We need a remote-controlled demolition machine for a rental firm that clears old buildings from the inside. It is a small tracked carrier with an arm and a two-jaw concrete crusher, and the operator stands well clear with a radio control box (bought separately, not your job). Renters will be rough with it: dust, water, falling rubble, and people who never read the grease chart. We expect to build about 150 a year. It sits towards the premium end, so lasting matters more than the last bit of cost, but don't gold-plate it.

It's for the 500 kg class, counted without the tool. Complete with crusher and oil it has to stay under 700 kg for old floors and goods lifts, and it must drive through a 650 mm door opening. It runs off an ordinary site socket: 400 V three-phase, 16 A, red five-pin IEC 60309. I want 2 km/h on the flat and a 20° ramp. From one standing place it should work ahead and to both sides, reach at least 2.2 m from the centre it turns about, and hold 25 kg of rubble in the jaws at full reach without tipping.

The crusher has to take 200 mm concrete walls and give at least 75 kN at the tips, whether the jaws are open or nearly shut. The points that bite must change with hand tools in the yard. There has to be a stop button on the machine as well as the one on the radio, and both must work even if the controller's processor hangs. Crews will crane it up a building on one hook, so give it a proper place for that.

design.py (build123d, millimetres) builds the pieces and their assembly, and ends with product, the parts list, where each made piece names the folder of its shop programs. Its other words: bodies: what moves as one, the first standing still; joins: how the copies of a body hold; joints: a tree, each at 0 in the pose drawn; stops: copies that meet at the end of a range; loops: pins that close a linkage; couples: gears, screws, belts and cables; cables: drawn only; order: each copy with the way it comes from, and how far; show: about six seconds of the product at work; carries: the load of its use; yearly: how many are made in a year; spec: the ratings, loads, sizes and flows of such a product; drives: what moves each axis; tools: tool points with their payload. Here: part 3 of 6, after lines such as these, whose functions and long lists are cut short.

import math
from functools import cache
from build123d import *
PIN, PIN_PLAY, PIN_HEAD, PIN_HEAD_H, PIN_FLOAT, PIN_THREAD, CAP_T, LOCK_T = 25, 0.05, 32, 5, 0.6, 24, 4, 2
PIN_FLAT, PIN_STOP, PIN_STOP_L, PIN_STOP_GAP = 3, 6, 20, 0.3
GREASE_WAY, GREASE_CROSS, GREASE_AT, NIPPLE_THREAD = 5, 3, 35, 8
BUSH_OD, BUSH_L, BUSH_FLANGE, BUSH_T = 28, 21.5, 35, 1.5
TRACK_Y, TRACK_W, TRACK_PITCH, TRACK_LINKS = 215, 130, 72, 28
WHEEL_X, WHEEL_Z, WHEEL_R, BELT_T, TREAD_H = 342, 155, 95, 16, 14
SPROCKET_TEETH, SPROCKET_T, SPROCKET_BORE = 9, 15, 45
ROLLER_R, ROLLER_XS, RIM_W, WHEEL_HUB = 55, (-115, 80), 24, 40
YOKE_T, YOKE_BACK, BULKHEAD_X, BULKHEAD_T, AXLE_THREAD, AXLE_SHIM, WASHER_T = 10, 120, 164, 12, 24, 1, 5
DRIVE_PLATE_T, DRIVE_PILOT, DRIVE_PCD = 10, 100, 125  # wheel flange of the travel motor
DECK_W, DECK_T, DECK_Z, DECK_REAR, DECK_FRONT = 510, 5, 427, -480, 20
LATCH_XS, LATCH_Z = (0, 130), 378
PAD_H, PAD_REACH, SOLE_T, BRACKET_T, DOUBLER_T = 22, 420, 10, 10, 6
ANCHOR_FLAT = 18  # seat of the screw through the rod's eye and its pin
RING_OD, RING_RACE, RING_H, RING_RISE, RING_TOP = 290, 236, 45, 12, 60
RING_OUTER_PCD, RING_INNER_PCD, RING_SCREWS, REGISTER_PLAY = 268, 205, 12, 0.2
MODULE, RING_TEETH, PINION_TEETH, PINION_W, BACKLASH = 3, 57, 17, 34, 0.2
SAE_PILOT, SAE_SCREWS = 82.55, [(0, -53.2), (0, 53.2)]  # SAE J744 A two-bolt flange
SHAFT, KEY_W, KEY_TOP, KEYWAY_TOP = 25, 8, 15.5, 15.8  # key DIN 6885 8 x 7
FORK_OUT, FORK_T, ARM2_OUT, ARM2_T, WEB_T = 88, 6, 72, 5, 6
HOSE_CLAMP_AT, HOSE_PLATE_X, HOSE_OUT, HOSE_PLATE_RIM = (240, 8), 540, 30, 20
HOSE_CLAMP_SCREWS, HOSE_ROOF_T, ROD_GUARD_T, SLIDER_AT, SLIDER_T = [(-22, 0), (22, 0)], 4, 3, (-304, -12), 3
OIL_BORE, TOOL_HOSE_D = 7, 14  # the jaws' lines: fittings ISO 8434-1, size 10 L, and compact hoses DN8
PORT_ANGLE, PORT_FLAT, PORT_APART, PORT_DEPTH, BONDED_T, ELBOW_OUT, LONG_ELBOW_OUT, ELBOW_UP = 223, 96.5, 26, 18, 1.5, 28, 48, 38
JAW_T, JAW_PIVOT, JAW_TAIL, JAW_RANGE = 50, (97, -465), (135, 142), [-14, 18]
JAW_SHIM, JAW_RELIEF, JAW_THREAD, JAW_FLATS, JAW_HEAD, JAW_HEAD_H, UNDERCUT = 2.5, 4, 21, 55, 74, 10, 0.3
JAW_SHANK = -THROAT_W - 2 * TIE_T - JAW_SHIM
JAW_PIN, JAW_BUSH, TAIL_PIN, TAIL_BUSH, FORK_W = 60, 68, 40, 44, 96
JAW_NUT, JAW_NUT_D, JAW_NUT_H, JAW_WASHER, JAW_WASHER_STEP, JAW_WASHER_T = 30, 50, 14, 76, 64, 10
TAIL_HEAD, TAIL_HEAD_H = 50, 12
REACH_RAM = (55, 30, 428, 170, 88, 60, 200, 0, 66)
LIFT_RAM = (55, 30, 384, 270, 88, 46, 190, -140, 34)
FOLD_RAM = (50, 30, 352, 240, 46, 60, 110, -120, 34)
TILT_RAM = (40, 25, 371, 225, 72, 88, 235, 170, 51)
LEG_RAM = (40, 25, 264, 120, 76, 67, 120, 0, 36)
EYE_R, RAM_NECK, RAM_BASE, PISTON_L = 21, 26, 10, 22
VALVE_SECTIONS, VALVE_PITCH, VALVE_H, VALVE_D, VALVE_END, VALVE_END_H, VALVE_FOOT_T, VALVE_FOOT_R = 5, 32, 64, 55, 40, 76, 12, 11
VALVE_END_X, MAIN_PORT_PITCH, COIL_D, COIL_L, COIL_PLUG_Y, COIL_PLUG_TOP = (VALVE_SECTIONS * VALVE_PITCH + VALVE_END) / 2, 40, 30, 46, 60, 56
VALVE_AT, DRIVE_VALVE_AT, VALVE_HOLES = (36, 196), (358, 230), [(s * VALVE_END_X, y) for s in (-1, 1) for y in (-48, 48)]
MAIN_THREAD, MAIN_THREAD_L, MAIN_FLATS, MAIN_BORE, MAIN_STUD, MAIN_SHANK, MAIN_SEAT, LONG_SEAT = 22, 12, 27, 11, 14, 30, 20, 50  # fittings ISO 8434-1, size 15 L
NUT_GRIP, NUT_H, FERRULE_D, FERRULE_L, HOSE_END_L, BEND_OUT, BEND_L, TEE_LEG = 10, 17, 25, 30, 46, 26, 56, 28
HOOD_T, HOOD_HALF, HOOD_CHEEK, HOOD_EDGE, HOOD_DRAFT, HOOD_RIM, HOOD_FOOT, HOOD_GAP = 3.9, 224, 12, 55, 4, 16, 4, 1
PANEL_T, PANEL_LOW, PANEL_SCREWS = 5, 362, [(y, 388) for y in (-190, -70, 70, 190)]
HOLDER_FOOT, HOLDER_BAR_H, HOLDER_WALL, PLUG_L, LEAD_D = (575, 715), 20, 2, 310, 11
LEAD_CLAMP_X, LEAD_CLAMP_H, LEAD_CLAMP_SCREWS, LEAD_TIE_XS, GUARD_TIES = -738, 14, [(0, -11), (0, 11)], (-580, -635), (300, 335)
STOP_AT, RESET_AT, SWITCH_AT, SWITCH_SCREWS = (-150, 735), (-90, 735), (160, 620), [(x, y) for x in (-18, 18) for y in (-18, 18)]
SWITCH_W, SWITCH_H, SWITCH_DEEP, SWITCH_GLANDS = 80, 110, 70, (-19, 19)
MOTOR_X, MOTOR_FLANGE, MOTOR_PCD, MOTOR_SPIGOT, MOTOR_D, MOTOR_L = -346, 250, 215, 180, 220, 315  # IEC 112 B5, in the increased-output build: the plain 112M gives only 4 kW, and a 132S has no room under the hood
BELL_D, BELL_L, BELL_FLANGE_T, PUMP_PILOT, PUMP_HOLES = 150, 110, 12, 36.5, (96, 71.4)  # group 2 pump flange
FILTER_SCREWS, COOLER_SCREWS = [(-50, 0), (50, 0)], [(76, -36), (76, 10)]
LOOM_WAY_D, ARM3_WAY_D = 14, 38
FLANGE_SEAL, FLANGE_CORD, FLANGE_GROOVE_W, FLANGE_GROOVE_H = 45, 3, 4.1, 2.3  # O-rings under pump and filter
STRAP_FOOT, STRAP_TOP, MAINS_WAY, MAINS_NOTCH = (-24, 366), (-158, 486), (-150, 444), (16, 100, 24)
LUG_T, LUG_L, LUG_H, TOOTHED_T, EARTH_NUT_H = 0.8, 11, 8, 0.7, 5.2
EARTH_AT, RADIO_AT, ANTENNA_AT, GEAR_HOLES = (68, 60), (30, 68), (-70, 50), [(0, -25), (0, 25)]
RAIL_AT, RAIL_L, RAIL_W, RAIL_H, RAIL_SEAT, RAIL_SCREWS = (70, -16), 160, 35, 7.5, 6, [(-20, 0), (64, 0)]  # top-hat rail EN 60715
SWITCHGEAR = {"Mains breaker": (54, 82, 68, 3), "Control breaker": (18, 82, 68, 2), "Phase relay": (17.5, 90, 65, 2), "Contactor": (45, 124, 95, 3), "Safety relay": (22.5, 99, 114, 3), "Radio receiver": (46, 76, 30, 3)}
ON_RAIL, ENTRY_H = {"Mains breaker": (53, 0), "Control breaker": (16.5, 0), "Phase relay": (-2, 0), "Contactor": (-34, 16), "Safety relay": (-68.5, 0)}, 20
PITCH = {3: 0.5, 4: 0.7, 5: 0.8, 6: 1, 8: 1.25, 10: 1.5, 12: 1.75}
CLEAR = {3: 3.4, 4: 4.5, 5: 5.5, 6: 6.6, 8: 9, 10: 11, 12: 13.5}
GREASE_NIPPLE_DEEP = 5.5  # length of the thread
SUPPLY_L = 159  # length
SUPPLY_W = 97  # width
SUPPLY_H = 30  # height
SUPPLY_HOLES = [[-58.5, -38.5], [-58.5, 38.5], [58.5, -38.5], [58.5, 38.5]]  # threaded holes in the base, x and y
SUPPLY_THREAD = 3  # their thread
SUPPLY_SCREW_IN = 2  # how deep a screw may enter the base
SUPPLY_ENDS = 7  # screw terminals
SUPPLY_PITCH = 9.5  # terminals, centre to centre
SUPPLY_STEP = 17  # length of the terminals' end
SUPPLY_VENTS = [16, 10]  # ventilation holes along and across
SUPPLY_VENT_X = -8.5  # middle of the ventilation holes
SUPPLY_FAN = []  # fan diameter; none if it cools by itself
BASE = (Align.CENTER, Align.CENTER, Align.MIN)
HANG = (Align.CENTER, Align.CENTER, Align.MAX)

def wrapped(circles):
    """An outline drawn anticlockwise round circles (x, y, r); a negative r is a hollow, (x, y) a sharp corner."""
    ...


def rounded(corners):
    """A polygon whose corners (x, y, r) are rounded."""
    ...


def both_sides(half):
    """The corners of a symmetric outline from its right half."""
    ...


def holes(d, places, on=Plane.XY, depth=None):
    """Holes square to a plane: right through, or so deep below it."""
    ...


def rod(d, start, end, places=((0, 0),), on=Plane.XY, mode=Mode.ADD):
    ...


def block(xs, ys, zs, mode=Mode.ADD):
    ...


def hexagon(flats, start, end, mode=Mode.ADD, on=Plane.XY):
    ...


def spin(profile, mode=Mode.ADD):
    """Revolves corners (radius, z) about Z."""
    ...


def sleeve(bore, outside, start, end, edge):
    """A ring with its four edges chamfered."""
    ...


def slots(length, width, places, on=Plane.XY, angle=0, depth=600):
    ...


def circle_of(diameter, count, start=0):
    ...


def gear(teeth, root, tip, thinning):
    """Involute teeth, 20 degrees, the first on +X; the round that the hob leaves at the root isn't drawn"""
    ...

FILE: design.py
# ---------------------------------------------------------------- bought: undercarriage


def along_track(share):
    """A place on the track's inner face, X outward, by its share of the way round from the rear."""
    arc, run = TRACK_PITCH * SPROCKET_TEETH / 2, 2 * WHEEL_X
    lap, s = divmod((share * TRACK_LINKS * TRACK_PITCH + arc / 2) % (2 * (arc + run)), arc + run)
    return Rot(0, 0, 180 * lap) * Pos(max(s - arc, 0) - WHEEL_X, 0) * Rot(0, 0, 90 + 180 * min(s / arc, 1)) * Pos(WHEEL_R, 0)


def make_rubber_track():
    places = lambda shift: [along_track((k + shift) / TRACK_LINKS) for k in range(TRACK_LINKS)]
    with BuildPart() as track:
        with BuildSketch():
            SlotCenterToCenter(2 * WHEEL_X, 2 * (WHEEL_R + BELT_T))
            SlotCenterToCenter(2 * WHEEL_X, 2 * WHEEL_R, mode=Mode.SUBTRACT)
            with Locations(*places(0.5)):
                Polygon((BELT_T - 4, -19), (BELT_T + TREAD_H, -11), (BELT_T + TREAD_H, 11), (BELT_T - 4, 19), align=None)  # tread bars over the steel cores
        extrude(amount=TRACK_W / 2, both=True)
        with BuildSketch(Plane.XY.offset(RIM_W / 2 + 1), Plane.XY.offset(-RIM_W / 2 - 13)):
            with Locations(*places(0.5)):
                Polygon((2, -13), (2, 13), (-16, 6), (-16, -6), align=None)  # guide horns
        extrude(amount=12)
        with BuildSketch():
            with Locations(*places(0)):
                Polygon((-3, -15), (BELT_T + 1, -15), (BELT_T + 1, 15), (-3, 15), align=None)  # windows for the sprocket's teeth
        extrude(amount=SPROCKET_T / 2 + 1.5, both=True, mode=Mode.SUBTRACT)
    return track.part


def orbital_body(length):
    """Bearing housing, gear set and end cover behind the flange."""
    spin([(0, -length), (42, -length), (45, 3 - length), (45, 16 - length), (43, 16 - length), (43, 44 - length), (46, 44 - length), (46, 0), (0, 0)])
    rod(13, -length - 6, -length, circle_of(66, 7))


def make_travel_motor():
    with BuildPart() as motor:
        orbital_body(135)
        rod(DRIVE_PILOT, -9, 0)
        with BuildSketch():
            RectangleRounded(112, 112, 12)
        extrude(amount=12)
        rod(70, 12, 21)
        holes(CLEAR[10], circle_of(DRIVE_PCD, 4, 45))
        rod(32.1, -40, 21, mode=Mode.SUBTRACT)
        rod(15, 34, 50, [(s * 14, -42) for s in (-1, 1)], Plane((0, 0, 0), (-1, 0, 0), (0, 1, 0)), Mode.SUBTRACT)
    return motor.part


def make_motor_shaft(inside, length):
    """The keyed shaft of an orbital motor; its shoulder lies at z = 0."""
    with BuildPart() as shaft:
        spin([(0, -inside), (16, -inside), (16, 0), (SHAFT / 2 - 0.01, 0), (SHAFT / 2 - 0.01, length - 1), (SHAFT / 2 - 1, length), (0, length)])
        block((8, KEY_TOP), (0.01 - KEY_W / 2, KEY_W / 2 - 0.01), (2, length - 3))
        holes(8, [(0, 0)], Plane.XY.offset(length), 18)
    return shaft.part


def make_slew_motor():
    with BuildPart() as motor:
        orbital_body(215)
        block((-50, 50), (-42.5, 42.5), (-230, 0), Mode.INTERSECT)
        extrude(wrapped([(*SAE_SCREWS[0], 13), (0, 0, 48), (*SAE_SCREWS[1], 13), (0, 0, 48)]), -16)
        rod(SAE_PILOT, 0, 8)
        holes(CLEAR[12], SAE_SCREWS)
        rod(32.1, -40, 8, mode=Mode.SUBTRACT)
        rod(15, 34, 50, [(s * 14, -50) for s in (-1, 1)], Plane.YZ, Mode.SUBTRACT)
    return motor.part


RACE_NIPPLE = Plane(Rot(0, 0, 165) * Pos(RING_OD / 2, 0, (RING_H + RING_RISE) / 2) * Plane.YZ.location)


def make_ring_outer():
    race, middle = RING_RACE / 2, (RING_H + RING_RISE) / 2
    with BuildPart() as ring:
        spin([(race + 0.05, 0), (RING_OD / 2, 0), (RING_OD / 2, RING_H), (race + 0.05, RING_H), (race + 0.05, middle + 6), (race + 6.05, middle), (race + 0.05, middle - 6)])  # balls and lip seals
        holes(CLEAR[10], circle_of(RING_OUTER_PCD, RING_SCREWS))
        holes(17.5, circle_of(RING_OUTER_PCD, RING_SCREWS), Plane.XY.offset(RING_H), 10)
        holes(6, [(0, 0)], RACE_NIPPLE, NIPPLE_THREAD)
    return ring.part


def make_ring_inner():
    race, middle, pitch = RING_RACE / 2, (RING_H + RING_RISE) / 2, MODULE * RING_TEETH / 2
    with BuildPart() as ring:
        spin([(0, RING_RISE), (race, RING_RISE), (race, middle - 6), (race + 6, middle), (race, middle + 6), (race, RING_TOP), (0, RING_TOP)])
        extrude(gear(RING_TEETH, pitch - 0.7 * MODULE, pitch + 1.25 * MODULE, -BACKLASH), RING_TOP, mode=Mode.SUBTRACT)
        holes(10, circle_of(RING_INNER_PCD, RING_SCREWS, 15), Plane.XY.offset(RING_TOP), 24)
    return ring.part


def make_foot_pad():
    with BuildPart() as pad:
        spin([(0, -PAD_H), (33, -PAD_H, 3), (35, 0), (5, 0), (5, 10), (0, 10)])
    return pad.part


def make_rubber_latch():
    span = LATCH_XS[1] - LATCH_XS[0]
    with BuildPart() as latch:
        extrude(wrapped([(0, 0, 10), (span, 0, 14)]), 7)
        slots(span - 50, 8, [(span / 2 + 8, 0)])
        holes(CLEAR[5], [(0, 0), (span, 0)])
    return latch.part


def make_hood_strap():
    """Its knob buttons into the hood's flank."""
    span = math.dist(STRAP_FOOT, STRAP_TOP)
    flank = HOOD_HALF - (STRAP_TOP[1] - DECK_Z) * math.tan(math.radians(HOOD_DRAFT)) - DECK_W / 2
    with BuildPart() as strap:
        extrude(wrapped([(0, 0, 11), (span, 0, 9)]), 7)
        spin([(0, flank - 9), (3, flank - 9), (4.8, flank - HOOD_T - 0.5), (4, flank - HOOD_T - 0.5), (4, flank + 0.5), (8, flank + 0.5), (10, 0), (0, 0)])
        holes(CLEAR[5], [(span, 0)])
    return strap.part


# ---------------------------------------------------------------- bought: hydraulics


def ram_eye(x, width, neck):
    rod(2 * EYE_R, -width / 2, width / 2, [(x, 0)])
    block((x, x + neck), (-15, 15), (-15, 15))


def ram_port(ram, side):
    """Where a hose meets the holding valve; the nipples point toward the foot, on a leg toward the rod."""
    way = 1 if ram is LEG_RAM else -1
    return Rot(ram[7], 0, 0) * Pos(ram[6] + 25 + 39 * way, ram[0] / 2 + 15, side * 10) * Rot(0, 90 * way, 0)


def make_ram_barrel(ram):
    bore, stem, closed, stroke, width, _, valve, bearing, nose = ram
    r, front, side = bore / 2 + 5, closed - nose, Plane(Rot(bearing, 0, 0) * Plane.YZ.location)
    tube = front - 30 * (ram is LIFT_RAM)  # its slimmer gland goes between the sides of arm 2
    with BuildPart() as barrel:
        rod(2 * r, RAM_NECK, tube, on=Plane.YZ)
        chamfer(barrel.edges().filter_by(GeomType.CIRCLE), 2)
        rod(bore + 4, RAM_NECK, front, on=Plane.YZ)
        ram_eye(0, width, RAM_NECK + 1)
        with Locations(side.location * Pos(r + 7, 0, valve)):
            Box(22, 32, 50, align=BASE)  # double load-holding valve
        for s in (-1, 1):
            rod(11, -14, 0, on=Plane(ram_port(ram, s)))
        rod(7, RAM_NECK + 22, tube - 14, [(r + 2, 0)], side)  # steel line to both ends
        rod(bore, RAM_NECK + RAM_BASE, RAM_NECK + RAM_BASE + PISTON_L + stroke, on=Plane.YZ, mode=Mode.SUBTRACT)
        rod(stem + 0.1, RAM_NECK + RAM_BASE, front, on=Plane.YZ, mode=Mode.SUBTRACT)
        holes(BUSH_OD, [(0, 0)])
    return barrel.part


def make_ram_rod(ram):
    """The eye lies at the origin."""
    bore, stem, closed, _, _, width = ram[:6]
    tail = RAM_NECK + RAM_BASE - closed
    with BuildPart() as piston:
        rod(bore - 0.1, tail, tail + PISTON_L, on=Plane.YZ)
        rod(stem, tail, -18, on=Plane.YZ)
        rod(2 * EYE_R, -width / 2, width / 2)
        rod(stem + 4, -28, 0, on=Plane.YZ)
        if ram is TILT_RAM:
            block((-38, -24), (0, 29), (-20, 20))  # pad for the rod guard
            holes(6, [(z, -31) for z in (-12, 12)], Plane.ZX.offset(29), 12)
        if ram is LEG_RAM:
            block((ANCHOR_FLAT, EYE_R), (-EYE_R, EYE_R), (-9, 9), Mode.SUBTRACT)
            rod(CLEAR[8], 0, EYE_R, on=Plane.YZ, mode=Mode.SUBTRACT)
            rod(8, -29, 0, on=Plane.YZ, mode=Mode.SUBTRACT)
        holes(PIN if ram is LEG_RAM else BUSH_OD, [(0, 0)])
    return piston.part


JAW_RAM_CLOSED, JAW_RAM_STROKE, JAW_RAM_BORE, JAW_RAM_ROD, JAW_RAM_D, JAW_RAM_NECK, JAW_RAM_SLOT, JAW_RAM_FLOOR = 361, 162, 80, 50, 95, 74, 60, 78


def jaw_fork(way, root, length, slot):
    stop = TAIL_HEAD / 2 - PIN_FLAT + PIN_STOP_GAP
    with BuildPart() as fork:
        extrude(wrapped([(0, 0, 34), (way * length, -way * root), (way * length, way * root)]), FORK_W / 2, both=True)
        rod(116, -100, 100, on=Plane.YZ, mode=Mode.INTERSECT)
        block((-way * 40, way * slot), (-60, 60), (-JAW_T / 2 - 0.5, JAW_T / 2 + 0.5), Mode.SUBTRACT)
        block((way * stop, way * (stop + PIN_STOP)), (-12, 12), (0.5 * FORK_W, 0.5 * FORK_W + PIN_STOP))  # stop for the pin's flat
        holes(TAIL_PIN + 0.05, [(0, 0)])
    return fork.part


def make_jaw_barrel():
    front, floor = JAW_RAM_CLOSED - JAW_RAM_NECK - 2, JAW_RAM_FLOOR
    with BuildPart() as barrel:
        rod(JAW_RAM_D, JAW_RAM_SLOT, front, on=Plane.YZ)
        chamfer(barrel.edges().filter_by(GeomType.CIRCLE).sort_by(Axis.X)[0], floor - JAW_RAM_SLOT)
        chamfer(barrel.edges().filter_by(GeomType.CIRCLE).sort_by(Axis.X)[-1], (JAW_RAM_D - JAW_RAM_ROD) / 2 - 2)  # the tapered gland clears the counter jaw
        add(jaw_fork(1, 44, floor + 4, floor + 4))
        block((210, front - 2), (24, 84), (-42, 42))  # pressure intensifier, with its bypass valves
        rod(16, 190, 210, [(70, -13), (70, 13)], Plane.YZ)
        rod(JAW_RAM_BORE, floor, floor + PISTON_L + JAW_RAM_STROKE, on=Plane.YZ, mode=Mode.SUBTRACT)
        rod(JAW_RAM_ROD + 0.1, floor, front, on=Plane.YZ, mode=Mode.SUBTRACT)
    return barrel.part


def make_jaw_rod():
    tail = JAW_RAM_FLOOR - JAW_RAM_CLOSED
    with BuildPart() as piston:
        rod(JAW_RAM_BORE - 0.1, tail, tail + PISTON_L, on=Plane.YZ)
        rod(JAW_RAM_ROD, tail, -JAW_RAM_NECK, on=Plane.YZ)
        add(jaw_fork(-1, 26, JAW_RAM_NECK, JAW_RAM_SLOT - 2))
    return piston.part


def section_x(section):
    return (section - VALVE_SECTIONS // 2) * VALVE_PITCH


def work_port(section, side):
    return (section_x(section), side * VALVE_PITCH / 2)


def main_port(end, side):
    return (end * VALVE_END_X, side * MAIN_PORT_PITCH / 2)


WORK_PORTS = [work_port(section, side) for section in range(VALVE_SECTIONS) for side in (-1, 1)]
ARM_PORTS = {"pressure": main_port(-1, -1), "return": main_port(-1, 1)}
DRIVE_PORTS = {"pressure": main_port(-1, 0), "return": main_port(1, 1), "carry-over": main_port(1, -1)}


def make_valve_bank(hole, main_ports):
    xs = [section_x(k) for k in range(VALVE_SECTIONS)]
    with BuildPart() as bank:
        Box(2 * VALVE_END_X, VALVE_H, VALVE_D, align=BASE)
        with Locations((-VALVE_END_X, 0), (VALVE_END_X, 0)):
            Box(VALVE_END, VALVE_END_H, VALVE_D, align=BASE)
        for ends in (VALVE_HOLES[:2], VALVE_HOLES[2:]):
            extrude(wrapped([(*end, VALVE_FOOT_R) for end in ends]), VALVE_FOOT_T)
        rod(COIL_D, -VALVE_H / 2 - COIL_L, VALVE_H / 2 + COIL_L, [(VALVE_D / 2, x) for x in xs], Plane.ZX)  # two coils a section
        with Locations(*[(x, s * COIL_PLUG_Y, COIL_PLUG_TOP) for x in xs for s in (-1, 1)]):
            Box(16, 18, 18, align=HANG)  # keyed coil plugs
        holes(14, WORK_PORTS, Plane.XY.offset(VALVE_D), MAIN_STUD)  # ports ISO 9974-1, M14 x 1.5 and M22 x 1.5
        holes(MAIN_THREAD, main_ports.values(), Plane.XY.offset(VALVE_D), PORT_DEPTH)
        holes(hole, VALVE_HOLES)
    return bank.part


def make_electric_motor():
    with BuildPart() as motor:
        with BuildSketch(Plane.XY.offset(57)):
            Circle(MOTOR_D * 0.44)
            with PolarLocations(MOTOR_D * 0.45, 28, 360 / 56):
                Rectangle(MOTOR_D * 0.1, 4)
            with PolarLocations(MOTOR_PCD / 2, 4, 45):
                Circle(11, mode=Mode.SUBTRACT)
        extrude(amount=MOTOR_L - 140)
        spin([(0, -4), (MOTOR_SPIGOT / 2, -4), (MOTOR_SPIGOT / 2, 0), (MOTOR_FLANGE / 2, 0), (MOTOR_FLANGE / 2, 12), (75, 12), (80, 45), (96, 57), (96, MOTOR_L - 85), (102, MOTOR_L - 85), (102, MOTOR_L, 22), (0, MOTOR_L)])
        for r in (30, 45, 60, 75):
            spin([(r - 8, MOTOR_L - 3), (r, MOTOR_L - 3), (r, MOTOR_L), (r - 8, MOTOR_L)], Mode.SUBTRACT)  # fan grille
        block((-52, 52), (90, 150), (75, 180))  # terminal box
        holes(14.5, circle_of(MOTOR_PCD, 4, 45), Plane.XY.offset(12), 12)
        rod(28.2, -4, 250, mode=Mode.SUBTRACT)
    return motor.part


def make_electric_motor_shaft():
    with BuildPart() as shaft:
        rod(28, -60, 250)
        block((8, 17), (-4, 4), (-56, -10))
    return shaft.part


def flange_groove(z):
    """For an O-ring, in a face that looks down."""
    inner, outer = ((FLANGE_SEAL + FLANGE_CORD + s * FLANGE_GROOVE_W) / 2 for s in (-1, 1))
    spin([(inner, z), (outer, z), (outer, z + FLANGE_GROOVE_H), (inner, z + FLANGE_GROOVE_H)], Mode.SUBTRACT)


def make_bell_housing():
    """For a pump under oil: an O-ring lies round the pilot, and the pump's threads are blind."""
    with BuildPart() as bell:
        r = BELL_D / 2
        spin([(PUMP_PILOT / 2 + 0.02, -BELL_L), (r - 2, -BELL_L), (r, -BELL_FLANGE_T), (MOTOR_FLANGE / 2, -BELL_FLANGE_T), (MOTOR_FLANGE / 2, 0), (MOTOR_SPIGOT / 2 + 0.02, 0), (MOTOR_SPIGOT / 2 + 0.02, -5), (r - 7, -5), (r - 9, 16 - BELL_L), (PUMP_PILOT / 2 + 0.02, 16 - BELL_L)])
        holes(CLEAR[12], circle_of(MOTOR_PCD, 4, 45))
        rod(18, -BELL_L, 22 - BELL_L, PUMP_SCREWS)
        rod(8, -BELL_L, 16 - BELL_L, PUMP_SCREWS, mode=Mode.SUBTRACT)
        flange_groove(-BELL_L)
    return bell.part


PUMP_SCREWS = [(x * PUMP_HOLES[0] / 2, y * PUMP_HOLES[1] / 2) for x in (-1, 1) for y in (-1, 1)]


def make_gear_pump():
    with BuildPart() as pump:
        with BuildSketch():
            RectangleRounded(114, 90, 10)
        extrude(amount=-16)
        with BuildSketch():
            RectangleRounded(96, 78, 36)
        extrude(amount=-92)
        rod(PUMP_PILOT, 0, 5)
        holes(CLEAR[8], PUMP_SCREWS)
        rod(18.1, -60, 5, mode=Mode.SUBTRACT)
        rod(FERRULE_D, 40, 62, [(0, -52)], Plane.YZ)
        rod(36, -70, -40, [(0, -62)], Plane.YZ)  # suction strainer
    return pump.part


def make_pump_shaft():
    with BuildPart() as shaft:
        rod(18, -60, 40)
        block((5, 11), (-2, 2), (20, 38))
    return shaft.part


def make_jaw_coupling():
    with BuildPart() as coupling:
        spin([(9.01, 20), (32.5, 20), (32.5, 40), (30, 40), (30, 50), (32.5, 50), (32.5, 90), (14.01, 90), (14.01, 50), (0, 50), (0, 40), (9.01, 40)])
        block((0, 17.3), (-4.01, 4.01), (50, 90), Mode.SUBTRACT)
        block((0, 11.3), (-2.01, 2.01), (20, 40), Mode.SUBTRACT)
    return coupling.part


def make_oil_cooler():
    core, fan = 30, 62
    with BuildPart() as cooler:
        block((-core, core), (-46, 46), (0, 275))
        block((core, 86), (-46, 20), (0, 4))
        with Locations(*[(-core, 0, 35 + 10 * k) for k in range(22)]):
            Box(8, 84, 5, mode=Mode.SUBTRACT)  # air ways of the core
        for z in (95, 192):
            block((core, fan), (-46, 46), (z - 46, z + 46))
            rod(86, core + 4, fan, [(0, z)], Plane.YZ, Mode.SUBTRACT)
            rod(36, core, fan - 1, [(0, z)], Plane.YZ)
            with Locations(*[Pos(fan - 12, 0, z) * Rot(72 * k, 0, 0) * Pos(0, 0, 29) * Rot(0, 0, 35) for k in range(5)]):
                Box(2, 22, 24)
        rod(FERRULE_D, core, 48, [(-22, 258), (22, 258)], Plane.YZ)
        holes(CLEAR[6], COOLER_SCREWS)
    return cooler.part


def make_return_filter():
    with BuildPart() as unit:
        extrude(wrapped([(-50, 0, 10), (0, 0, 34), (50, 0, 10), (0, 0, 34)]), 8)
        spin([(0, -50), (10, -50), (10, 0), (32, 0), (32, 40), (36, 42), (36, 150, 12), (FERRULE_D / 2, 150), (FERRULE_D / 2, 162), (0, 162)])
        flange_groove(0)
        holes(CLEAR[6], FILTER_SCREWS)
    return unit.part


def make_filler_breather():
    with BuildPart() as cap:
        spin([(0, -18), (10, -18), (10, 0), (16, 0), (16, 82), (24, 82), (24, 110, 6), (0, 110)])
    return cap.part


def make_level_switch():
    with BuildPart() as switch:
        hexagon(27, 0, 10)
        spin([(0, -84), (8, -84), (8, -66), (4, -66), (4, -18), (10, -18), (10, 30), (0, 30)])
    return switch.part


def make_bulkhead_union():
    with BuildPart() as union:
        spin([(4, -40), (9, -40), (9, -18), (10, -18), (10, 50), (4, 50)])
        hexagon(27, 0, 8)
        hexagon(24, 13, 26)
        holes(8, [(0, 0)])
    return union.part


def make_main_nipple(below, above):
    with BuildPart() as nipple:
        sleeve(MAIN_BORE, MAIN_THREAD, -below, above, 1)
        hexagon(MAIN_FLATS, 0, above - MAIN_THREAD_L)
        holes(MAIN_BORE, [(0, 0)])
    return nipple.part


def swivel_nut(neck):
    """The nipple's end meets it at z = 0; the sealing cone is drawn flat"""
    hexagon(MAIN_FLATS, -NUT_GRIP, NUT_H - NUT_GRIP)
    rod(17, 0, neck)
    rod(MAIN_THREAD, -NUT_GRIP, 0, mode=Mode.SUBTRACT)


def make_hose_end():
    with BuildPart() as end:
        swivel_nut(HOSE_END_L)
        rod(FERRULE_D, HOSE_END_L - FERRULE_L, HOSE_END_L)
        holes(MAIN_BORE, [(0, 0)])
    return end.part


def swivel_corner(start, end):
    """A swivel nut under a forged corner, whose run lies along X."""
    swivel_nut(BEND_OUT)
    block((-10, 10), (-10, 10), (BEND_OUT - 10, BEND_OUT + 10))
    rod(17, start, end, [(0, BEND_OUT)], Plane.YZ)
    rod(MAIN_BORE + 1, start, end, [(0, BEND_OUT)], Plane.YZ, Mode.SUBTRACT)
    rod(MAIN_BORE, 0, BEND_OUT, mode=Mode.SUBTRACT)


def make_hose_bend():
    with BuildPart() as bend:
        rod(FERRULE_D, BEND_L - FERRULE_L, BEND_L, [(0, BEND_OUT)], Plane.YZ)
        swivel_corner(-6, BEND_L)
    return bend.part


def tube_nut(way):
    hexagon(MAIN_FLATS, way * (TEE_LEG - NUT_GRIP), way * (TEE_LEG - NUT_GRIP + NUT_H), on=Plane.YZ.shift_origin((0, 0, BEND_OUT)))


def make_swivel_elbow():
    with BuildPart() as elbow:
        tube_nut(1)
        swivel_corner(-6, TEE_LEG - NUT_GRIP + NUT_H)
    return elbow.part


def make_swivel_tee():
    with BuildPart() as tee:
        tube_nut(-1)
        rod(MAIN_THREAD, TEE_LEG - MAIN_THREAD_L, TEE_LEG, [(0, BEND_OUT)], Plane.YZ)
        swivel_corner(NUT_GRIP - NUT_H - TEE_LEG, TEE_LEG)
    return tee.part


def make_quick_coupling():
    with BuildPart() as coupling:
        spin([(4, -60), (9, -60), (9, -18), (10, -18), (10, 8), (13, 8), (13, 30), (15.5, 32), (15.5, 60), (12, 62), (12, 90), (9.5, 90), (9.5, 110), (4, 110)])
        hexagon(27, 0, 10)
        hexagon(25, 72, 84)
        holes(8, [(0, 0)])
    return coupling.part


def make_port_adaptor():
    with BuildPart() as adaptor:
        spin([(0, -12), (7, -12), (7, 0), (8.5, 0), (8.5, 36), (0, 36)])
        hexagon(19, 0, 7)
        hexagon(19, 10, 20)
        holes(OIL_BORE, [(0, 0)])
    return adaptor.part


def make_port_elbow(out):
    with BuildPart() as elbow:
        rod(14, -12, out)
        hexagon(19, 0, 8)
        block((-8, 8), (-8, 8), (out - 8, out + 8))
        rod(15, 8, ELBOW_UP, [(0, out)], Plane.YZ)
        rod(OIL_BORE, -12, out + 4, mode=Mode.SUBTRACT)
        rod(OIL_BORE, -4, ELBOW_UP, [(0, out)], Plane.YZ, Mode.SUBTRACT)
    return elbow.part


def make_hose_clamp():
    with BuildPart() as clamp:
        block((-12, 12), (-33, 33), (0, 2 * HOSE_OUT - 8))
        fillet(clamp.edges().filter_by(Axis.X).group_by(Axis.Z)[-1], 8)
        block((-30, 30), (-9, 9), (0, 5))
        holes(16.4, [(y, HOSE_OUT) for y in (-20, 0, 20)], Plane.YZ)
        holes(CLEAR[5], HOSE_CLAMP_SCREWS)
    return clamp.part

# ---------------------------------------------------------------- bought: electrics


def make_work_lamp():
    with BuildPart() as lamp:
        with BuildSketch(Plane.YZ.offset(-28)):
            with Locations((0, 70)):
                RectangleRounded(98, 104, 28)
        extrude(amount=62)
        fillet(lamp.edges().group_by(Axis.X)[0], 16)
        with BuildSketch(Plane.YZ.offset(30)):
            with Locations((0, 70)):
                RectangleRounded(84, 90, 22)
        extrude(amount=4, mode=Mode.SUBTRACT)
        rod(30, 0, 22)
        rod(8, -13, 0)
    return lamp.part


def make_lamp_lens():
    with BuildPart() as lens:
        with BuildSketch(Plane.YZ.offset(30)):
            with Locations((0, 70)):
                RectangleRounded(84, 90, 22)
        extrude(amount=9)
        fillet(lens.edges().group_by(Axis.X)[-1], 4)
    return lens.part


def make_supply_supply():
    edge = SUPPLY_L / 2 - SUPPLY_STEP  # the cover ends here, the terminals begin
    side = -SUPPLY_W / 2 + 3 + SUPPLY_ENDS * SUPPLY_PITCH / 2  # middle of the terminals
    low = Align.CENTER, Align.CENTER, Align.MIN
    with BuildPart() as supply:
        with Locations((-SUPPLY_STEP / 2, 0, 0)):
            Box(SUPPLY_L - SUPPLY_STEP, SUPPLY_W, SUPPLY_H, align=low)
        Box(SUPPLY_L, SUPPLY_W, 1.5, align=low)
        with Locations((edge + SUPPLY_STEP / 2 - 1, side, 0)):
            Box(SUPPLY_STEP - 2, SUPPLY_ENDS * SUPPLY_PITCH + 1.5, SUPPLY_H - 13, align=low)
        with Locations(*[(edge + SUPPLY_STEP / 2 - 1, side + (k - SUPPLY_ENDS / 2) * SUPPLY_PITCH, 0) for k in range(SUPPLY_ENDS + 1)]):
            Box(SUPPLY_STEP - 2, 1.5, SUPPLY_H - 5, align=low)
        with Locations(*[(edge + SUPPLY_STEP / 2, side + (k + 0.5 - SUPPLY_ENDS / 2) * SUPPLY_PITCH, SUPPLY_H - 13) for k in range(SUPPLY_ENDS)]):
            Cylinder(SUPPLY_PITCH * 0.35, 2.5, align=low)  # terminal screws
        with Locations(*[(edge + SUPPLY_STEP / 2, side + (k + 0.5 - SUPPLY_ENDS / 2) * SUPPLY_PITCH, SUPPLY_H - 10.5) for k in range(SUPPLY_ENDS)]):
            Box(SUPPLY_PITCH * 0.6, 1, 1.6, mode=Mode.SUBTRACT)
        with Locations(Location((edge, SUPPLY_W / 2 - 5, SUPPLY_H / 2), (0, 90, 0))):
            Cylinder(2.5, 4, align=low)  # trims the output voltage
        with Locations((SUPPLY_VENT_X, 0, SUPPLY_H)):
            with GridLocations(8, 8, *SUPPLY_VENTS):
                Cylinder(2.5, 2, mode=Mode.SUBTRACT)
        for fan in SUPPLY_FAN:
            with BuildSketch(Plane.XY.offset(SUPPLY_H)):
                with Locations((-SUPPLY_L / 2 + fan / 2 + 8, 0)):
                    for r in (1, 0.78, 0.56):
                        Circle(r * fan / 2)
                        Circle(r * fan / 2 - 4, mode=Mode.SUBTRACT)
                    Rectangle(fan, 3, mode=Mode.SUBTRACT)
                    Rectangle(3, fan, mode=Mode.SUBTRACT)
            extrude(amount=-1, mode=Mode.SUBTRACT)
        with Locations(*[(x, y, 0) for x, y in SUPPLY_HOLES]):
            Cylinder(SUPPLY_THREAD / 2, SUPPLY_SCREW_IN, align=low, mode=Mode.SUBTRACT)
    return supply.part


def make_supply_terminal_cover():
    edge = SUPPLY_L / 2 - SUPPLY_STEP
    with BuildPart() as cover:
        with Locations((edge + 0.3, -SUPPLY_W / 2 + 3 + SUPPLY_ENDS * SUPPLY_PITCH / 2, SUPPLY_H - 0.5)):
            Box(SUPPLY_STEP - 0.3, SUPPLY_ENDS * SUPPLY_PITCH + 1.5, 1.2, align=(Align.MIN, Align.CENTER, Align.MAX))
        with Locations((SUPPLY_L / 2, -SUPPLY_W / 2 + 3 + SUPPLY_ENDS * SUPPLY_PITCH / 2, SUPPLY_H - 0.5)):
            Box(1.2, SUPPLY_ENDS * SUPPLY_PITCH + 1.5, 7, align=(Align.MAX, Align.CENTER, Align.MAX))
    return cover.part


def wire_entry(name, pole, end):
    width, length, high, poles = SWITCHGEAR[name]
    return ((pole - (poles - 1) / 2) * width / poles, end * length / 2, min(ENTRY_H, high / 3))


def make_switchgear(name):
    """A contactor, breaker, relay or receiver: a case with a step for its terminals at each end, and a seat for the rail or two threads."""
    width, length, high, poles = SWITCHGEAR[name]
    with BuildPart() as case:
        Box(width, length, high * 0.65, align=BASE)
        Box(width, length - 30, high, align=BASE)
        for end in (-1, 1):
            entries = [wire_entry(name, pole, end) for pole in range(poles)]
            rod(6, high * 0.65 - 3, high, [(x, y - 7 * end) for x, y, _ in entries], mode=Mode.SUBTRACT)
            rod(5, end * (length / 2 - 2), end * length, [(z, x) for x, _, z in entries], Plane.ZX, Mode.SUBTRACT)
        if name in ON_RAIL:
            rail = -ON_RAIL[name][1]
            block((-width, width), (rail - RAIL_W / 2, rail + RAIL_W / 2), (0, RAIL_SEAT), Mode.SUBTRACT)  # its spring clip
        else:
            rod(4, 0, 10, GEAR_HOLES, mode=Mode.SUBTRACT)
    return case.part


def make_earth_lug():
    with BuildPart() as lug:
        extrude(wrapped([(0, 0, 5.5), (LUG_L, 0, 2.6)]), LUG_T)
        rod(5, 0, LUG_H, [(LUG_L, 0)])
        rod(2.3, LUG_T, LUG_H, [(LUG_L, 0)], mode=Mode.SUBTRACT)
        holes(6.4, [(0, 0)])
    return lug.part


def make_toothed_washer():
    """As pressed flat; its teeth bite through the coat."""
    with BuildPart() as washer:
        with BuildSketch():
            Circle(5.5)
            with PolarLocations(5.5, 12):
                Rectangle(2.4, 0.8, mode=Mode.SUBTRACT)
        extrude(amount=TOOTHED_T)
        holes(6.4, [(0, 0)])
    return washer.part


def make_cable_gland(d, bore):
    with BuildPart() as gland:
        spin([(bore / 2, -10), (d / 2, -10), (d / 2, 0), (d / 2 + 1, 0), (d / 2 + 1, d + 6, 4), (bore / 2, d + 6)])
        hexagon(1.25 * d, 0, 6)
        hexagon(1.25 * d, d / 2, d)
        holes(bore, [(0, 0)])
    return gland.part


def make_stop_button():
    with BuildPart() as button:
        spin([(0, -22), (10, -22), (10, -13), (11, -13), (11, 0), (14.75, 0), (14.75, 11), (9, 11), (9, 20), (20, 20), (20, 39, 9), (0, 39)])
    return button.part


def make_stop_contacts():
    with BuildPart() as contacts:
        block((-15, 15), (-20, 20), (-47, -13))
        rod(20, -22, -13, mode=Mode.SUBTRACT)
    return contacts.part


def make_reset_button():
    with BuildPart() as button:
        spin([(0, -22), (10, -22), (10, -13), (11, -13), (11, 0), (14.75, 0), (14.75, 11, 2), (11.5, 11), (11.5, 9), (0, 9)])
    return button.part


def make_lead_clamp():
    """Its rib presses into the lead's sheath."""
    with BuildPart() as clamp:
        Box(24, 34, LEAD_CLAMP_H, align=BASE)
        slots(2 * LEAD_D - 1, LEAD_D, [(0, 0)], Plane.YZ, 90)
        for x in (-8, 8):
            slots(2 * LEAD_D, LEAD_D, [(0, 0)], Plane.YZ.offset(x), 90, 5)
        holes(CLEAR[5], LEAD_CLAMP_SCREWS)
    return clamp.part


def make_main_switch():
    """In its own sealed case, with two threads for glands on top."""
    with BuildPart() as switch:
        with BuildSketch():
            RectangleRounded(SWITCH_W, SWITCH_H, 6)
        extrude(amount=SWITCH_DEEP)
        rod(6, -PANEL_T, 0)
        rod(4, 0, 12, SWITCH_SCREWS, mode=Mode.SUBTRACT)
        holes(20, [(SWITCH_DEEP / 2, x) for x in SWITCH_GLANDS], Plane.ZX.offset(SWITCH_H / 2), 20)
    return switch.part


def make_main_switch_knob():
    with BuildPart() as knob:
        with BuildSketch():
            RectangleRounded(48, 48, 3)
        extrude(amount=5)
        rod(29, 5, 10)
        block((-4, 4), (-17, 17), (10, 25))
        holes(CLEAR[4], SWITCH_SCREWS)
    return knob.part


def make_antenna():
    with BuildPart() as antenna:
        spin([(0, -10), (10, -10), (10, 0), (22, 0), (22, 15, 8), (0, 15)])
    return antenna.part


def make_mounting_rail():
    with BuildPart() as rail:
        extrude(Plane.YZ * rounded(both_sides([(13.5, 0), (13.5, RAIL_H - 1), (RAIL_W / 2, RAIL_H - 1), (RAIL_W / 2, RAIL_H), (12.5, RAIL_H), (12.5, 1)])), RAIL_L / 2, both=True)
        holes(CLEAR[4], RAIL_SCREWS)
    return rail.part


def make_mains_plug():
    """IEC 60309, five poles, 16 A."""
    with BuildPart() as plug:
        spin([(0, -118), (31, -118), (33, -100), (30, -40), (24, -22, 8), (14, -16), (12, 0), (0, 0)])
        block((-10, 10), (-46, -28), (-112, -50))
    return plug.part


def make_mains_connector():
    with BuildPart() as connector:
        spin([(0, -215), (22, -215), (27, -205), (29, -118), (0, -118)])
    return connector.part


def make_connector_boot():
    with BuildPart() as boot:
        spin([(0, -PLUG_L), (10, -PLUG_L), (20, 12 - PLUG_L), (22, -215), (0, -215)])
    return boot.part


# ---------------------------------------------------------------- list of pieces

YELLOW, GREY, BLACK, PLATED, YELLOW_ZINC = "#f2c400 paint", "#8f9398 paint", "#1c1c1c paint", "zinc steel", "brass"
S235, S355, C45, CHROME_MOLY, WEAR = "mild steel S235", "structural steel S355", "steel C45", "alloy steel 42CrMo4", "wear steel 450 HB"
# Cut edges that a hand meets are broken 0.3 before coating: in the tumbler, on the mill or, where neither is listed, by hand with a brush
pieces = {
    name: {"folder": name.lower().replace(" ", "_"), "material": material, "finish": finish}
    for material, finish, names in [
        (S355, GREY, ["Tub side", "Cross tube", "Ring seat", "Drive plate", "Drive stay", "Bulkhead", "Leg bracket", "Slew stop", "Turret plate"]),
        (S235, GREY, ["Tub floor", "Nose plate", "Sump back", "Sump front", "Tank floor", "Tank back", "Tank front", "Deck", "Motor ring", "Cover bar", "Cover rest", "Track beam", "Beam cover", "Tank cover", "Bracket saddle"]),
        (S355, YELLOW, ["Leg", "Leg doubler", "Pin doubler", "Pin stop", "Arm stop", "Hose roof", "Short boss", "Boss", "Long boss", "First arm side", "First arm web", "Second arm side", "Second arm back", "Second arm belly", "Hose plate", "Third arm side", "Third arm web", "Rocker", "Link plate", "Valve shroud", "Lamp post", "Lamp grille", "Rear panel", "Crusher plate"]),
        (S235, YELLOW, ["Leg sole", "Deck cover", "Lamp roof", "Holder foot", "Holder side", "Holder bar", "Lead saddle"]),
        (S355, BLACK, ["Idler yoke", "Hose saddle", "Turret drum", "Turret cheek", "Valve bracket", "Lifting eye", "Tool cheek", "Tool rib", "Tool base"]),
        (S235, BLACK, ["Rod guard", "Turret apron", "Guard hoop", "Guard stay", "Guard foot", "Guard gusset", "Stay end"]),
        (C45, BLACK, ["Idler", "Roller", "Sprocket hub"]),
        (C45, PLATED, ["Roller axle", "Idler axle"]),
        (C45, YELLOW_ZINC, ["Jaw washer"]),
        (S235, PLATED, ["Roller spacer", "Idler spacer", "Shield bar", "Hose shield"]),
        (S355, PLATED, ["Shaft washer", "Pin cap", "Tail cap"]),
        (CHROME_MOLY, "hard chrome", ["Belly pin", "Fork pin", "Foot pin", "Main pin", "Tool pin", "Anchor pin"]),
        (CHROME_MOLY, "hard chrome", ["Rotator spindle"]),
        (CHROME_MOLY, YELLOW_ZINC, ["Tail pin", "Jaw bolt"]),
        (CHROME_MOLY, "blackened steel", ["Slew pinion", "Jaw tip", "Timing pin"]),
        (WEAR, PLATED, ["Timing link", "Pivot tie"]),
        (WEAR, BLACK, ["Sprocket"]),
        ("aluminium 7075-T6", "aluminium", ["Rotator housing", "Head block"]),
        (WEAR, PLATED, ["Jaw", "Counter jaw"]),
        ("phosphor bronze", "bronze", ["Thrust washer", "Jaw spacer", "Friction ring", "Guard slider"]),
        ("rubber NBR", "black rubber", ["Tank gasket"]),
        ("foam", "black foam", ["Lid gasket"]),
        ("steel DC01", "light grey paint", ["Electrical box", "Box lid"]),
        (S235, "light grey paint", ["Box foot", "Box partition"]),
        ("ASA", "#f2c400 plastic", ["Hood"]),
        ("FR4", "green", ["Valve board"]),
        (S355, YELLOW, ["First arm front", "Third arm back"]),
    ]
    for name in names
}
for name, like, finish in (("Leg boss", "Boss", GREY), ("Cheek stop", "Pin stop", BLACK), ("Tool doubler", "Pin doubler", BLACK)):
    pieces[name] = {**pieces[like], "finish": finish}


def thread(d, start, end, male=False, pitch=None):
    return {"male": male, "d": d, "pitch": pitch or PITCH[d], "from": list(start), "to": list(end)}


def tapped(d, places, start, end):
    return [thread(d, (*p, start), (*p, end)) for p in places]


def stem(d, pitch, start, end, male=True):
    return [thread(d, (0, 0, start), (0, 0, end), male, pitch)]


pieces["Bulkhead"]["threads"] = tapped(12, [(0, 0)], 0, BULKHEAD_T)
pieces["Jaw bolt"]["threads"] = stem(JAW_NUT, 1.5, JAW_SHANK - JAW_RELIEF, JAW_SHANK - JAW_RELIEF - JAW_THREAD)


def buy(name, sold_as, material, finish, grams, threads=None, **more):
    pieces[name] = {"bought": sold_as, "material": material, "finish": finish, "grams": grams, **({"threads": threads} if threads else {}), **more}


# The bearings are sealed on both sides; each is drawn as two plain rings, without balls and seals
for name, sold_as in [("Nut M5", "ISO4032 M5"), ("Nut M6", "ISO4032 M6"), ("Nut M8", "ISO4032 M8"), ("Nut M12", "ISO4032 M12"), ("Port seal", "ORING 15x2"), ("Flange seal", "ORING 45x3"), ("Bearing inner ring", "BEARING 6204"), ("Bearing outer ring", "BEARING 6204")]:
    pieces[name] = {"bought": sold_as}
buy("Flanged bush", "flanged wrapped composite bush 25 x 28 x 21.5, flange 35", "mild steel strip with sintered bronze and PTFE lining", "tin-plated steel", 25)
buy("Dust seal", "O-ring 34.59 x 2.62, nitrile", "rubber NBR", "black rubber", 0.8)
buy("Anchor bush", "wrapped composite bush 25 x 28 x 10", "mild steel strip with sintered bronze and PTFE lining", "tin-plated steel", 10)
buy("Jaw bush", "case-hardened steel bush 60 x 68 x 50, ground, with grease grooves, 150 MPa swinging", "steel", "steel", 315)
buy("Timing bush", "case-hardened steel bush 30 x 36 x 42, ground, with grease grooves, 150 MPa swinging", "steel", "steel", 102)
buy("Pin wiper", "pin dust seal 30 x 36 x 4", "rubber NBR", "black rubber", 2)
buy("Tail bush", "high-tensile bronze bush 40 x 44 x 50 with graphite plugs and grease groove, 100 MPa", "bronze", "bronze", 110)
buy("Spindle bush", "wrapped composite bush 90 x 95 x 12", "mild steel strip with sintered bronze and PTFE lining", "tin-plated steel", 66)
buy("Spindle seal", "double-acting rotary seal 90 x 101 x 4.2, PTFE slipper on an O-ring, 300 bar", "rubber NBR", "black rubber", 10)
buy("Wave spring", "wave spring washer for bore 130, 129.4 x 108 x 1.2, 900 N", "spring steel", "steel", 38, flexible=True)
buy("Bonded seal", "bonded seal M14, 14.7 x 22 x 1.5, nitrile, 400 bar", "steel", PLATED, 2)  # ring and lip are drawn as one
buy("Jaw shim", "pack of shim rings DIN 988 60 x 75, 0.1 to 1 thick, picked at assembly", "steel", "steel", 31)
buy("Grease nipple", "grease nipple M6, DIN 71412 A, straight", "zinc steel", PLATED, 3.1, stem(6, 1, -GREASE_NIPPLE_DEEP, 0))
buy("Jaw nut", "prevailing-torque slotted round nut M30 x 1.5, 50 across", "steel", YELLOW_ZINC, 128, stem(JAW_NUT, 1.5, 0, JAW_NUT_H, False))
for d, flats, high, grams in ((16, 20, 3, 3), (20, 24, 3, 4), (MAIN_THREAD, 30, 7, 21)):
    buy(f"Lock nut M{d}", f"hex lock nut M{d}x1.5, {flats} across flats, {high} high", "steel", PLATED, grams, stem(d, 1.5, 0, high, False))
for d, grams in ((4, 4), (6, 11), (8, 20), (12, 52)):
    buy(f"Blind nut M{d}", f"weld-on blind boss, tapped M{d} x {2 * d} deep, unplated", S235, GREY, grams, stem(d, PITCH[d], 0, 2 * d, False))
buy("Drain plug", "screw plug DIN908 M14x1.5 with magnet, steel, hexagon socket 6", "steel", PLATED, 18, stem(14, 1.5, 0, -12))
buy("Drain seal", "flat sealing ring DIN 7603 14 x 18 x 1.5, copper, for M14", "copper", "copper", 1.3)
buy("Outlet seal", "bonded seal M22, 22.7 x 30 x 1.5, nitrile, 400 bar", "steel", PLATED, 3)
buy("Axle shim", "pack of shim washers 10.5 x 25, 0.2 to 1 thick, picked at assembly", "steel", PLATED, 3)
buy("Hood sleeve", "compression limiter 6.2 x 7.8, for an M6 screw in plastic", "steel", PLATED, 0.5)
for d, grams in ((8, 1.3), (10, 2)):
    buy(f"Lock washer M{d}", f"wedge-locking washer pair DIN 25201 for M{d}", "steel", PLATED, grams)
buy("Toothed lock washer", "toothed lock washer DIN 6797 A 6.4", "spring steel", PLATED, 0.3)
buy("Earth lug", "crimp ring lug for M6 and 2.5 mm2, angled", "copper", "tin-plated copper", 1.6)
buy("Standoff", "hexagon pillar M3 x 10, tapped through, 5.5 across flats, brass", "brass", "brass", 1.7, stem(3, 0.5, 10, 0, False))
for name, hole, wall, grams in (("Loom", LOOM_WAY_D, DECK_T, 2), ("Arm", ARM3_WAY_D, FORK_T, 5)):
    buy(f"{name} grommet", f"snap-in grommet ring, hole {hole}, plate {wall}", "rubber EPDM", "black rubber", grams)
buy("Tube plug", "ribbed insert for round tube 25 x 2.5", "LDPE", "black plastic", 4)
buy("Cable tie", "nylon strap tie 7.6 x 200", "pa6", "black plastic", 3)
buy("Hose tie", "nylon cable tie 7.6 x 300", "pa6", "black plastic", 4)
buy("Guard tie", "nylon cable tie 7.6 x 150", "pa6", "black plastic", 2)
buy("Bar plug", "ribbed insert for rectangular tube 40 x 20 x 2", "LDPE", "black plastic", 6)
buy("Rubber track", "rubber track belt 130 x 72 x 28, steel cores and cords", "rubber NR", "black rubber", 15000)
buy("Foot pad", "rubber buffer foot 70 x 22 with M10 stud", "rubber NR", "black rubber", 170, stem(10, 1.5, 0, 10))
buy("Rubber latch", "rubber cover strap 130", "rubber EPDM", "black rubber", 25)
buy("Hood strap", "rubber hood strap 180 with knob", "rubber EPDM", "black rubber", 40)
TRAVEL_MOTOR = "orbital hydraulic wheel motor 160 cm3, 290 N m, with counterbalance and relief valves"
buy("Travel motor", TRAVEL_MOTOR, "cast iron", BLACK, 7400)
buy("Travel motor shaft", TRAVEL_MOTOR, "steel", "steel", 600, stem(8, 1.25, 37, 19, False))
SLEW_MOTOR = "orbital hydraulic motor 160 cm3, SAE A, 300 N m, with crossover relief valves and a spring-applied disc brake of 400 N m, released by the working pressure"
buy("Slew motor", SLEW_MOTOR, "cast iron", BLACK, 10500)
buy("Slew motor shaft", SLEW_MOTOR, "steel", "steel", 600, stem(8, 1.25, PINION_W - 1, PINION_W - 19, False))
SLEW_RING = "four-point ball slewing bearing 290 x 60, sealed, internal gear m3 z57, tilting moment 9 kN m"
buy("Slewing ring outer", SLEW_RING, "steel", "steel", 6900, [thread(6, RACE_NIPPLE.origin, RACE_NIPPLE.offset(-NIPPLE_THREAD).origin)])
buy("Slewing ring inner", SLEW_RING, "steel", "steel", 7700, tapped(10, circle_of(RING_INNER_PCD, RING_SCREWS, 15), RING_TOP, RING_TOP - 24))
for name, ram, barrel_grams, rod_grams, threads in [
    ("Reach", REACH_RAM, 4400, 2700, None),
    ("Lift", LIFT_RAM, 4000, 2500, None),
    ("Fold", FOLD_RAM, 3500, 2400, None),
    ("Tilt", TILT_RAM, 3000, 2000, [thread(6, (-31, 29, z), (-31, 17, z)) for z in (-12, 12)]),
    ("Leg", LEG_RAM, 2700, 1400, [thread(8, (-PIN / 2, 0, 0), (-29, 0, 0))]),
]:
    sold_as = f"hydraulic cylinder {ram[0]}/{ram[1]} x {ram[3]}, cross-tube ends, 180 bar, with load-holding valve"
    buy(f"{name} cylinder barrel", sold_as, "steel", GREY, barrel_grams)
    buy(f"{name} cylinder rod", sold_as, "steel, hard chromed", "chrome", rod_grams, threads)
JAW_RAM = "hydraulic cylinder 80/50 x 162, fork ends for 40 mm pins, with intensifier 3.2 to 1, from 110 to 350 bar"
buy("Jaw cylinder barrel", JAW_RAM, "steel", "#8a877c paint", 12500)
buy("Jaw cylinder rod", JAW_RAM, "steel, hard chromed", "chrome", 6200)
ports = lambda main: [thread(d, (*p, VALVE_D), (*p, VALVE_D - MAIN_STUD), pitch=1.5) for d, some in ((14, WORK_PORTS), (MAIN_THREAD, main.values())) for p in some]
buy("Arm valve bank", "proportional valve bank, 5 sections, 25 l/min, 250 bar, pressure-compensated spools of 6, 6, 9 and 6 l/min and, for the jaws, 13 l/min closing and 8 opening with a load-sense relief of 110 bar, coils 24 V 0.8 A", "cast iron", BLACK, 7500, ports(ARM_PORTS))
buy("Drive valve bank", "proportional valve bank, 5 sections, 25 l/min, relief valve 180 bar, carry-over, pressure-compensated spools of 3.5 (slew), 10, 10, 6 and 6 l/min, coils 24 V 0.8 A", "cast iron", BLACK, 7800, tapped(8, VALVE_HOLES, 0, VALVE_FOOT_T) + ports(DRIVE_PORTS))
MAINS_MOTOR = "IEC induction motor 112M B5 of increased output, 5.5 kW S1, 2900 rpm, 400 V, 11 A, flange FF215, shaft 28 x 60, with thermal switch"
buy("Electric motor", MAINS_MOTOR, "aluminium", "#3b5b86 paint", 34500)
buy("Electric motor shaft", MAINS_MOTOR, C45, "steel", 1500)
PUMP = "hydraulic gear pump, group 2, 8 cm3, 22 l/min, 180 bar, with suction strainer"
buy("Gear pump", PUMP, "aluminium", "aluminium", 3000)
buy("Gear pump shaft", PUMP, "steel", "steel", 200)
buy("Bell housing", "bell housing 250 x 110, IEC 112 B5 to pump group 2, oil-tight, with tank gasket", "aluminium", "aluminium", 1900, tapped(8, PUMP_SCREWS, -BELL_L, 16 - BELL_L))
buy("Jaw coupling", "flexible jaw coupling size 28, keyed bores 28 and 18", "aluminium", "aluminium", 600)  # two hubs and a rubber spider, drawn as one
buy("Oil cooler", "oil cooler 2.4 kW at 45 K, with two fans 24 V 15 W", "aluminium", BLACK, 4200)
buy("Return filter", "tank-top return filter 40 l/min, 10 micron, with clogging switch", "steel", "white paint", 1200)
buy("Filler breather", "filler breather M20 x 1.5 on a stand pipe, with 0.35 bar valve, dipstick and seal", "steel", "black plastic", 220, stem(20, 1.5, 0, -18))
buy("Level switch", "oil level and temperature switch M20 x 1.5 with seal, 24 V", "brass", "brass", 110, stem(20, 1.5, 0, -18))
buy("Bulkhead union", "hydraulic bulkhead union M20 x 1.5 with hose ends", "steel", PLATED, 170, stem(20, 1.5, 0, -18))
for name, sold_as, below, above, grams in [
    ("Main union", "bulkhead union", MAIN_SHANK, MAIN_SEAT, 125),
    ("Main adaptor", "stud adaptor with captive seal", MAIN_STUD, MAIN_SEAT, 85),
    ("Long adaptor", "long stud adaptor with captive seal", MAIN_STUD, LONG_SEAT, 200),
]:
    buy(name, f"hydraulic {sold_as} ISO 8434-1, 15 L, M22 x 1.5", "steel", PLATED, grams, stem(MAIN_THREAD, 1.5, 0, -below) + stem(MAIN_THREAD, 1.5, above - MAIN_THREAD_L, above))
SWIVEL_NUT = stem(MAIN_THREAD, 1.5, -NUT_GRIP, 0, False)
buy("Hose end", "straight crimp fitting for hydraulic hose DN10 or DN12, swivel nut 15 L", "steel", PLATED, 130, SWIVEL_NUT)
buy("Hose bend", "compact 90 degree crimp fitting for hydraulic hose DN10 or DN12, swivel nut 15 L", "steel", PLATED, 180, SWIVEL_NUT)
buy("Swivel elbow", "hydraulic swivel elbow ISO 8434-1, 15 L, with nut and cutting ring", "steel", PLATED, 160, SWIVEL_NUT)
buy("Swivel tee", "hydraulic swivel branch tee ISO 8434-1, 15 L, with one nut and cutting ring", "steel", PLATED, 190, SWIVEL_NUT + [thread(MAIN_THREAD, (TEE_LEG - MAIN_THREAD_L, 0, BEND_OUT), (TEE_LEG, 0, BEND_OUT), True, 1.5)])
buy("Quick coupling", "flat-face hydraulic coupling ISO 16028, 3/8, bulkhead M20 x 1.5", "steel", PLATED, 420, stem(20, 1.5, 0, -18))
buy("Port adaptor", "hydraulic hose adaptor, stud ISO 9974 M14 x 1.5", "steel", PLATED, 60, stem(14, 1.5, 0, -12))
buy("Port elbow", "hydraulic swivel elbow on a straight stud ISO 9974 M14 x 1.5", "steel", PLATED, 90, stem(14, 1.5, 0, -12))
buy("Long elbow", "long hydraulic swivel elbow on a straight stud ISO 9974 M14 x 1.5", "steel", PLATED, 110, stem(14, 1.5, 0, -12))
buy("Hose clamp", "hose clamp block for three hoses of 16", "aluminium", "aluminium", 120)
LAMP = "work lamp 24 V 20 W, IP67, stud M8"
buy("Work lamp", LAMP, "aluminium", BLACK, 480, stem(8, 1.25, 0, -13))
buy("Lamp lens", LAMP, "glass", "#d9d9d4 plastic", 90)
SUPPLY_UNIT = "enclosed power supply 24 V 150 W, 6.5 A, 159 x 97 x 30"
buy("Power supply", SUPPLY_UNIT, "aluminium", "aluminium", 480, tapped(SUPPLY_THREAD, SUPPLY_HOLES, 0, SUPPLY_SCREW_IN))
buy("Supply terminal cover", SUPPLY_UNIT, "pc", "clear", 2)
buy("Contactor", "contactor 400 V 18 A AC-3, coil 24 V, with mirror contact, closing contact, self-resetting overload relay 9 to 14 A and rail clip", "PA6 V0", "grey plastic", 520)
buy("Mains breaker", "circuit breaker (fuse) 400 V D16 A, three poles, with rail clip", "PA6 V0", "white plastic", 340)
buy("Control breaker", "circuit breaker (fuse) 230 V D2 A, one pole and neutral, with rail clip", "PA6 V0", "white plastic", 120)
buy("Phase relay", "phase-sequence and phase-failure relay 3 x 400 V, two change-over contacts, 17.5 wide, with rail clip", "PA6 V0", "grey plastic", 80)
buy("Radio receiver", "radio remote receiver 24 V 3 W with two-channel stop output, start contact, serial output", "ABS", "orange plastic", 180, tapped(4, GEAR_HOLES, 0, 10))
buy("Safety relay", "emergency stop safety relay 24 V 2 W, ISO 13849 category 4, two channels, monitored reset, two force-guided paths of 6 A, 22.5 x 99 x 114, with rail clip", "PA6 V0", "#f2c400 plastic", 170)
buy("Cable gland", "dome cable gland M20 x 1.5 with long thread, seal and strain relief, for 7 to 13 mm", "pa6", "light grey", 13, stem(20, 1.5, 0, -10))
buy("Small gland", "dome cable gland M16 x 1.5 with long thread, seal and strain relief, for 4.5 to 10 mm", "pa6", "light grey", 8, stem(16, 1.5, 0, -10))
STOP_BUTTON = "mushroom stop button for a 22.3 panel hole, red head 40, turn to release, two opening contacts"
buy("Stop button", STOP_BUTTON, "pa6", "red plastic", 28, stem(22, 1.5, 0, -13))
buy("Stop button ring", STOP_BUTTON, "pa6", "grey plastic", 4, stem(22, 1.5, 0, 6, False))
buy("Stop contacts", STOP_BUTTON, "pa6", "grey plastic", 28)
RESET_BUTTON = "flush push button for a 22.3 panel hole, blue, illuminated 24 V, IP66, one closing contact"
buy("Reset button", RESET_BUTTON, "pa6", "blue plastic", 16, stem(22, 1.5, 0, -13))
buy("Reset button ring", RESET_BUTTON, "pa6", "grey plastic", 4, stem(22, 1.5, 0, 6, False))
buy("Reset contacts", RESET_BUTTON, "pa6", "grey plastic", 20)
MAIN_SWITCH = "enclosed reversing main switch 1-0-2, three poles, 400 V 16 A, IP65, with through terminals for neutral and earth, front plate 48"  # in the wrong one of 1 and 2 the phase relay keeps the motor off
buy("Main switch", MAIN_SWITCH, "pa6", "grey plastic", 320, tapped(4, SWITCH_SCREWS, 0, 12) + [thread(20, (x, SWITCH_H / 2, SWITCH_DEEP / 2), (x, SWITCH_H / 2 - 12, SWITCH_DEEP / 2), pitch=1.5) for x in SWITCH_GLANDS])
buy("Lead clamp", "two-screw strain relief saddle for cables of 10 to 12", "pa6", "black plastic", 9)
buy("Main switch knob", MAIN_SWITCH, "pa6", "black plastic", 17)
buy("Antenna", "low-profile antenna 2.4 GHz, 44 x 15, M20 stud with seal", "ASA", "black plastic", 40, stem(20, 1.5, 0, -10))
buy("Mounting rail", f"top-hat rail EN 60715, 35 x 7.5, {RAIL_L} long", "steel", PLATED, 55)
MAINS_PLUG = "mains plug and connector IEC 60309, 400 V 16 A, five poles"
buy("Mains plug", MAINS_PLUG, "pa6", "#c0201e plastic", 180)
buy("Mains connector", MAINS_PLUG, "pa6", "#c9c6bd plastic", 160)
buy("Connector boot", MAINS_PLUG, "pa6", "#f0b000 plastic", 70)


# ---------------------------------------------------------------- where each copy goes, in the order of assembly

UP, DOWN, AHEAD, ASTERN, LEFT, RIGHT = (Vector(v) for v in ((0, 0, 1), (0, 0, -1), (1, 0, 0), (-1, 0, 0), (0, 1, 0), (0, -1, 0)))
SIDE, FRONT, FLIP = Rot(90, 0, 0), Plane.YZ.location, Rot(180, 0, 0)
places, bodies, joins, order, benches = {}, {"chassis": []}, [], [], []
joints, loops, couples, drives, cables = [], [], [], [], []


def xyz(vector):
    return [round(v, 5) for v in vector]


def at(frame, *point):
    return xyz((frame * Pos(*point or (0, 0, 0))).position)


def axis(frame, *way):
    return (frame * Pos(*way or (0, 0, 1))).position - frame.position


def upright(point, slope=0, y=0):
    """The frame of a piece drawn in its side view; its Z points to the machine's right."""
    return Pos(point[0], y, point[1]) * SIDE * Rot(0, 0, slope)


def pair(frame, outside, t):
    """The places of two like plates that lie so far apart over their outer faces."""
    return [frame * Pos(0, 0, -outside / 2), frame * Pos(0, 0, outside / 2 - t)]


def copy(name, body, place, **joined):
    places.setdefault(name, []).append(place)
    label = f"{name}-{len(places[name])}"
    bodies.setdefault(body, []).append(label)
    joins.extend([label, other, how] for how, others in joined.items() for other in others)
    return label


def step(labels, way=None, travel=250, **more):
    (benches[-1]["steps"] if benches else order).append({"put": labels, **({"from": xyz(way), "travel": travel} if way else {}), **more})
    return labels


def put(name, body, place, way=None, travel=250, **joined):
    return step([copy(name, body, place, **joined)], way, travel)[0]


def put_all(name, body, where, way=None, travel=250, **joined):
    return step([copy(name, body, place, **joined) for place in where], way, travel)


def aside(group):
    benches.append({"group": group, "steps": []})


def bring(way=None, travel=250, **more):
    bench = benches.pop()
    (benches[-1]["steps"] if benches else order).append(bench)
    step(["@" + bench["group"]], way, travel, **more)


def screws(standard, d, length, body, frame, points=((0, 0),), sideways=None, lift=0):
    # Screws without a lock washer or lock nut are set with thread locker, which isn't among the joins
    name = {"ISO4017": "Hex bolt", "ISO4762": "Cap screw", "ISO7380": "Button screw"}[standard] + f" M{d}x{length}"
    pieces[name] = {"bought": f"{standard} M{d}x{length}", "finish": PLATED}
    labels = [copy(name, body, frame * Pos(*p)) for p in points]
    if sideways:
        return step(labels, path=[xyz(axis(frame) * (length + 2 + lift)), xyz(sideways)])
    return step(labels, axis(frame), length + 2)


def locked_bolt(d, body, frame):
    put(f"Lock washer M{d}", body, frame, axis(frame), 10)
    screws("ISO4017", d, 20, body, frame * Pos(0, 0, LOCK_T))


def lugs_on(frame, angles, z=0):
    """Earth lugs on a toothed washer, on a spot that is masked for coating. Gives the mouths of their barrels, and the height that they reach."""
    put("Toothed lock washer", "chassis", frame * Pos(0, 0, z), axis(frame), 20)
    seats = [frame * Pos(0, 0, z + TOOTHED_T + k * LUG_T) * Rot(0, 0, angle) for k, angle in enumerate(angles)]
    for seat in seats:
        put("Earth lug", "chassis", seat, axis(frame), 20)
    return [seat * Pos(LUG_L, 0, LUG_H) for seat in seats], z + TOOTHED_T + len(angles) * LUG_T


def earth_stud(frame, wall, length, *layers):
    """A screw through a wall, with a nut on each layer of lugs."""
    screws("ISO7380", 6, length, "chassis", frame * Pos(0, 0, -wall) * FLIP)
    mouths, z = [], 0
    for angles in layers:
        more, z = lugs_on(frame, angles, z)
        put("Nut M6", "chassis", frame * Pos(0, 0, z), axis(frame), 20)
        mouths, z = mouths + more, z + EARTH_NUT_H
    return mouths


def bushes(body, frame, boss, length):
    for end in (frame, frame * FLIP):
        bush = put("Flanged bush", body, end * Pos(0, 0, length / 2), axis(end), 25, press=[boss])
        put("Dust seal", body, end * Pos(0, 0, length / 2), axis(end), 25, press=[bush])


def pin_stop(body, frame, grip, plate, name="Pin stop"):
    put(name, body, frame * Pos(PIN_HEAD / 2 - PIN_FLAT + PIN_STOP_GAP + PIN_STOP / 2, 0, -(grip + PIN_STOP) / 2), -axis(frame), 30, weld=[plate])
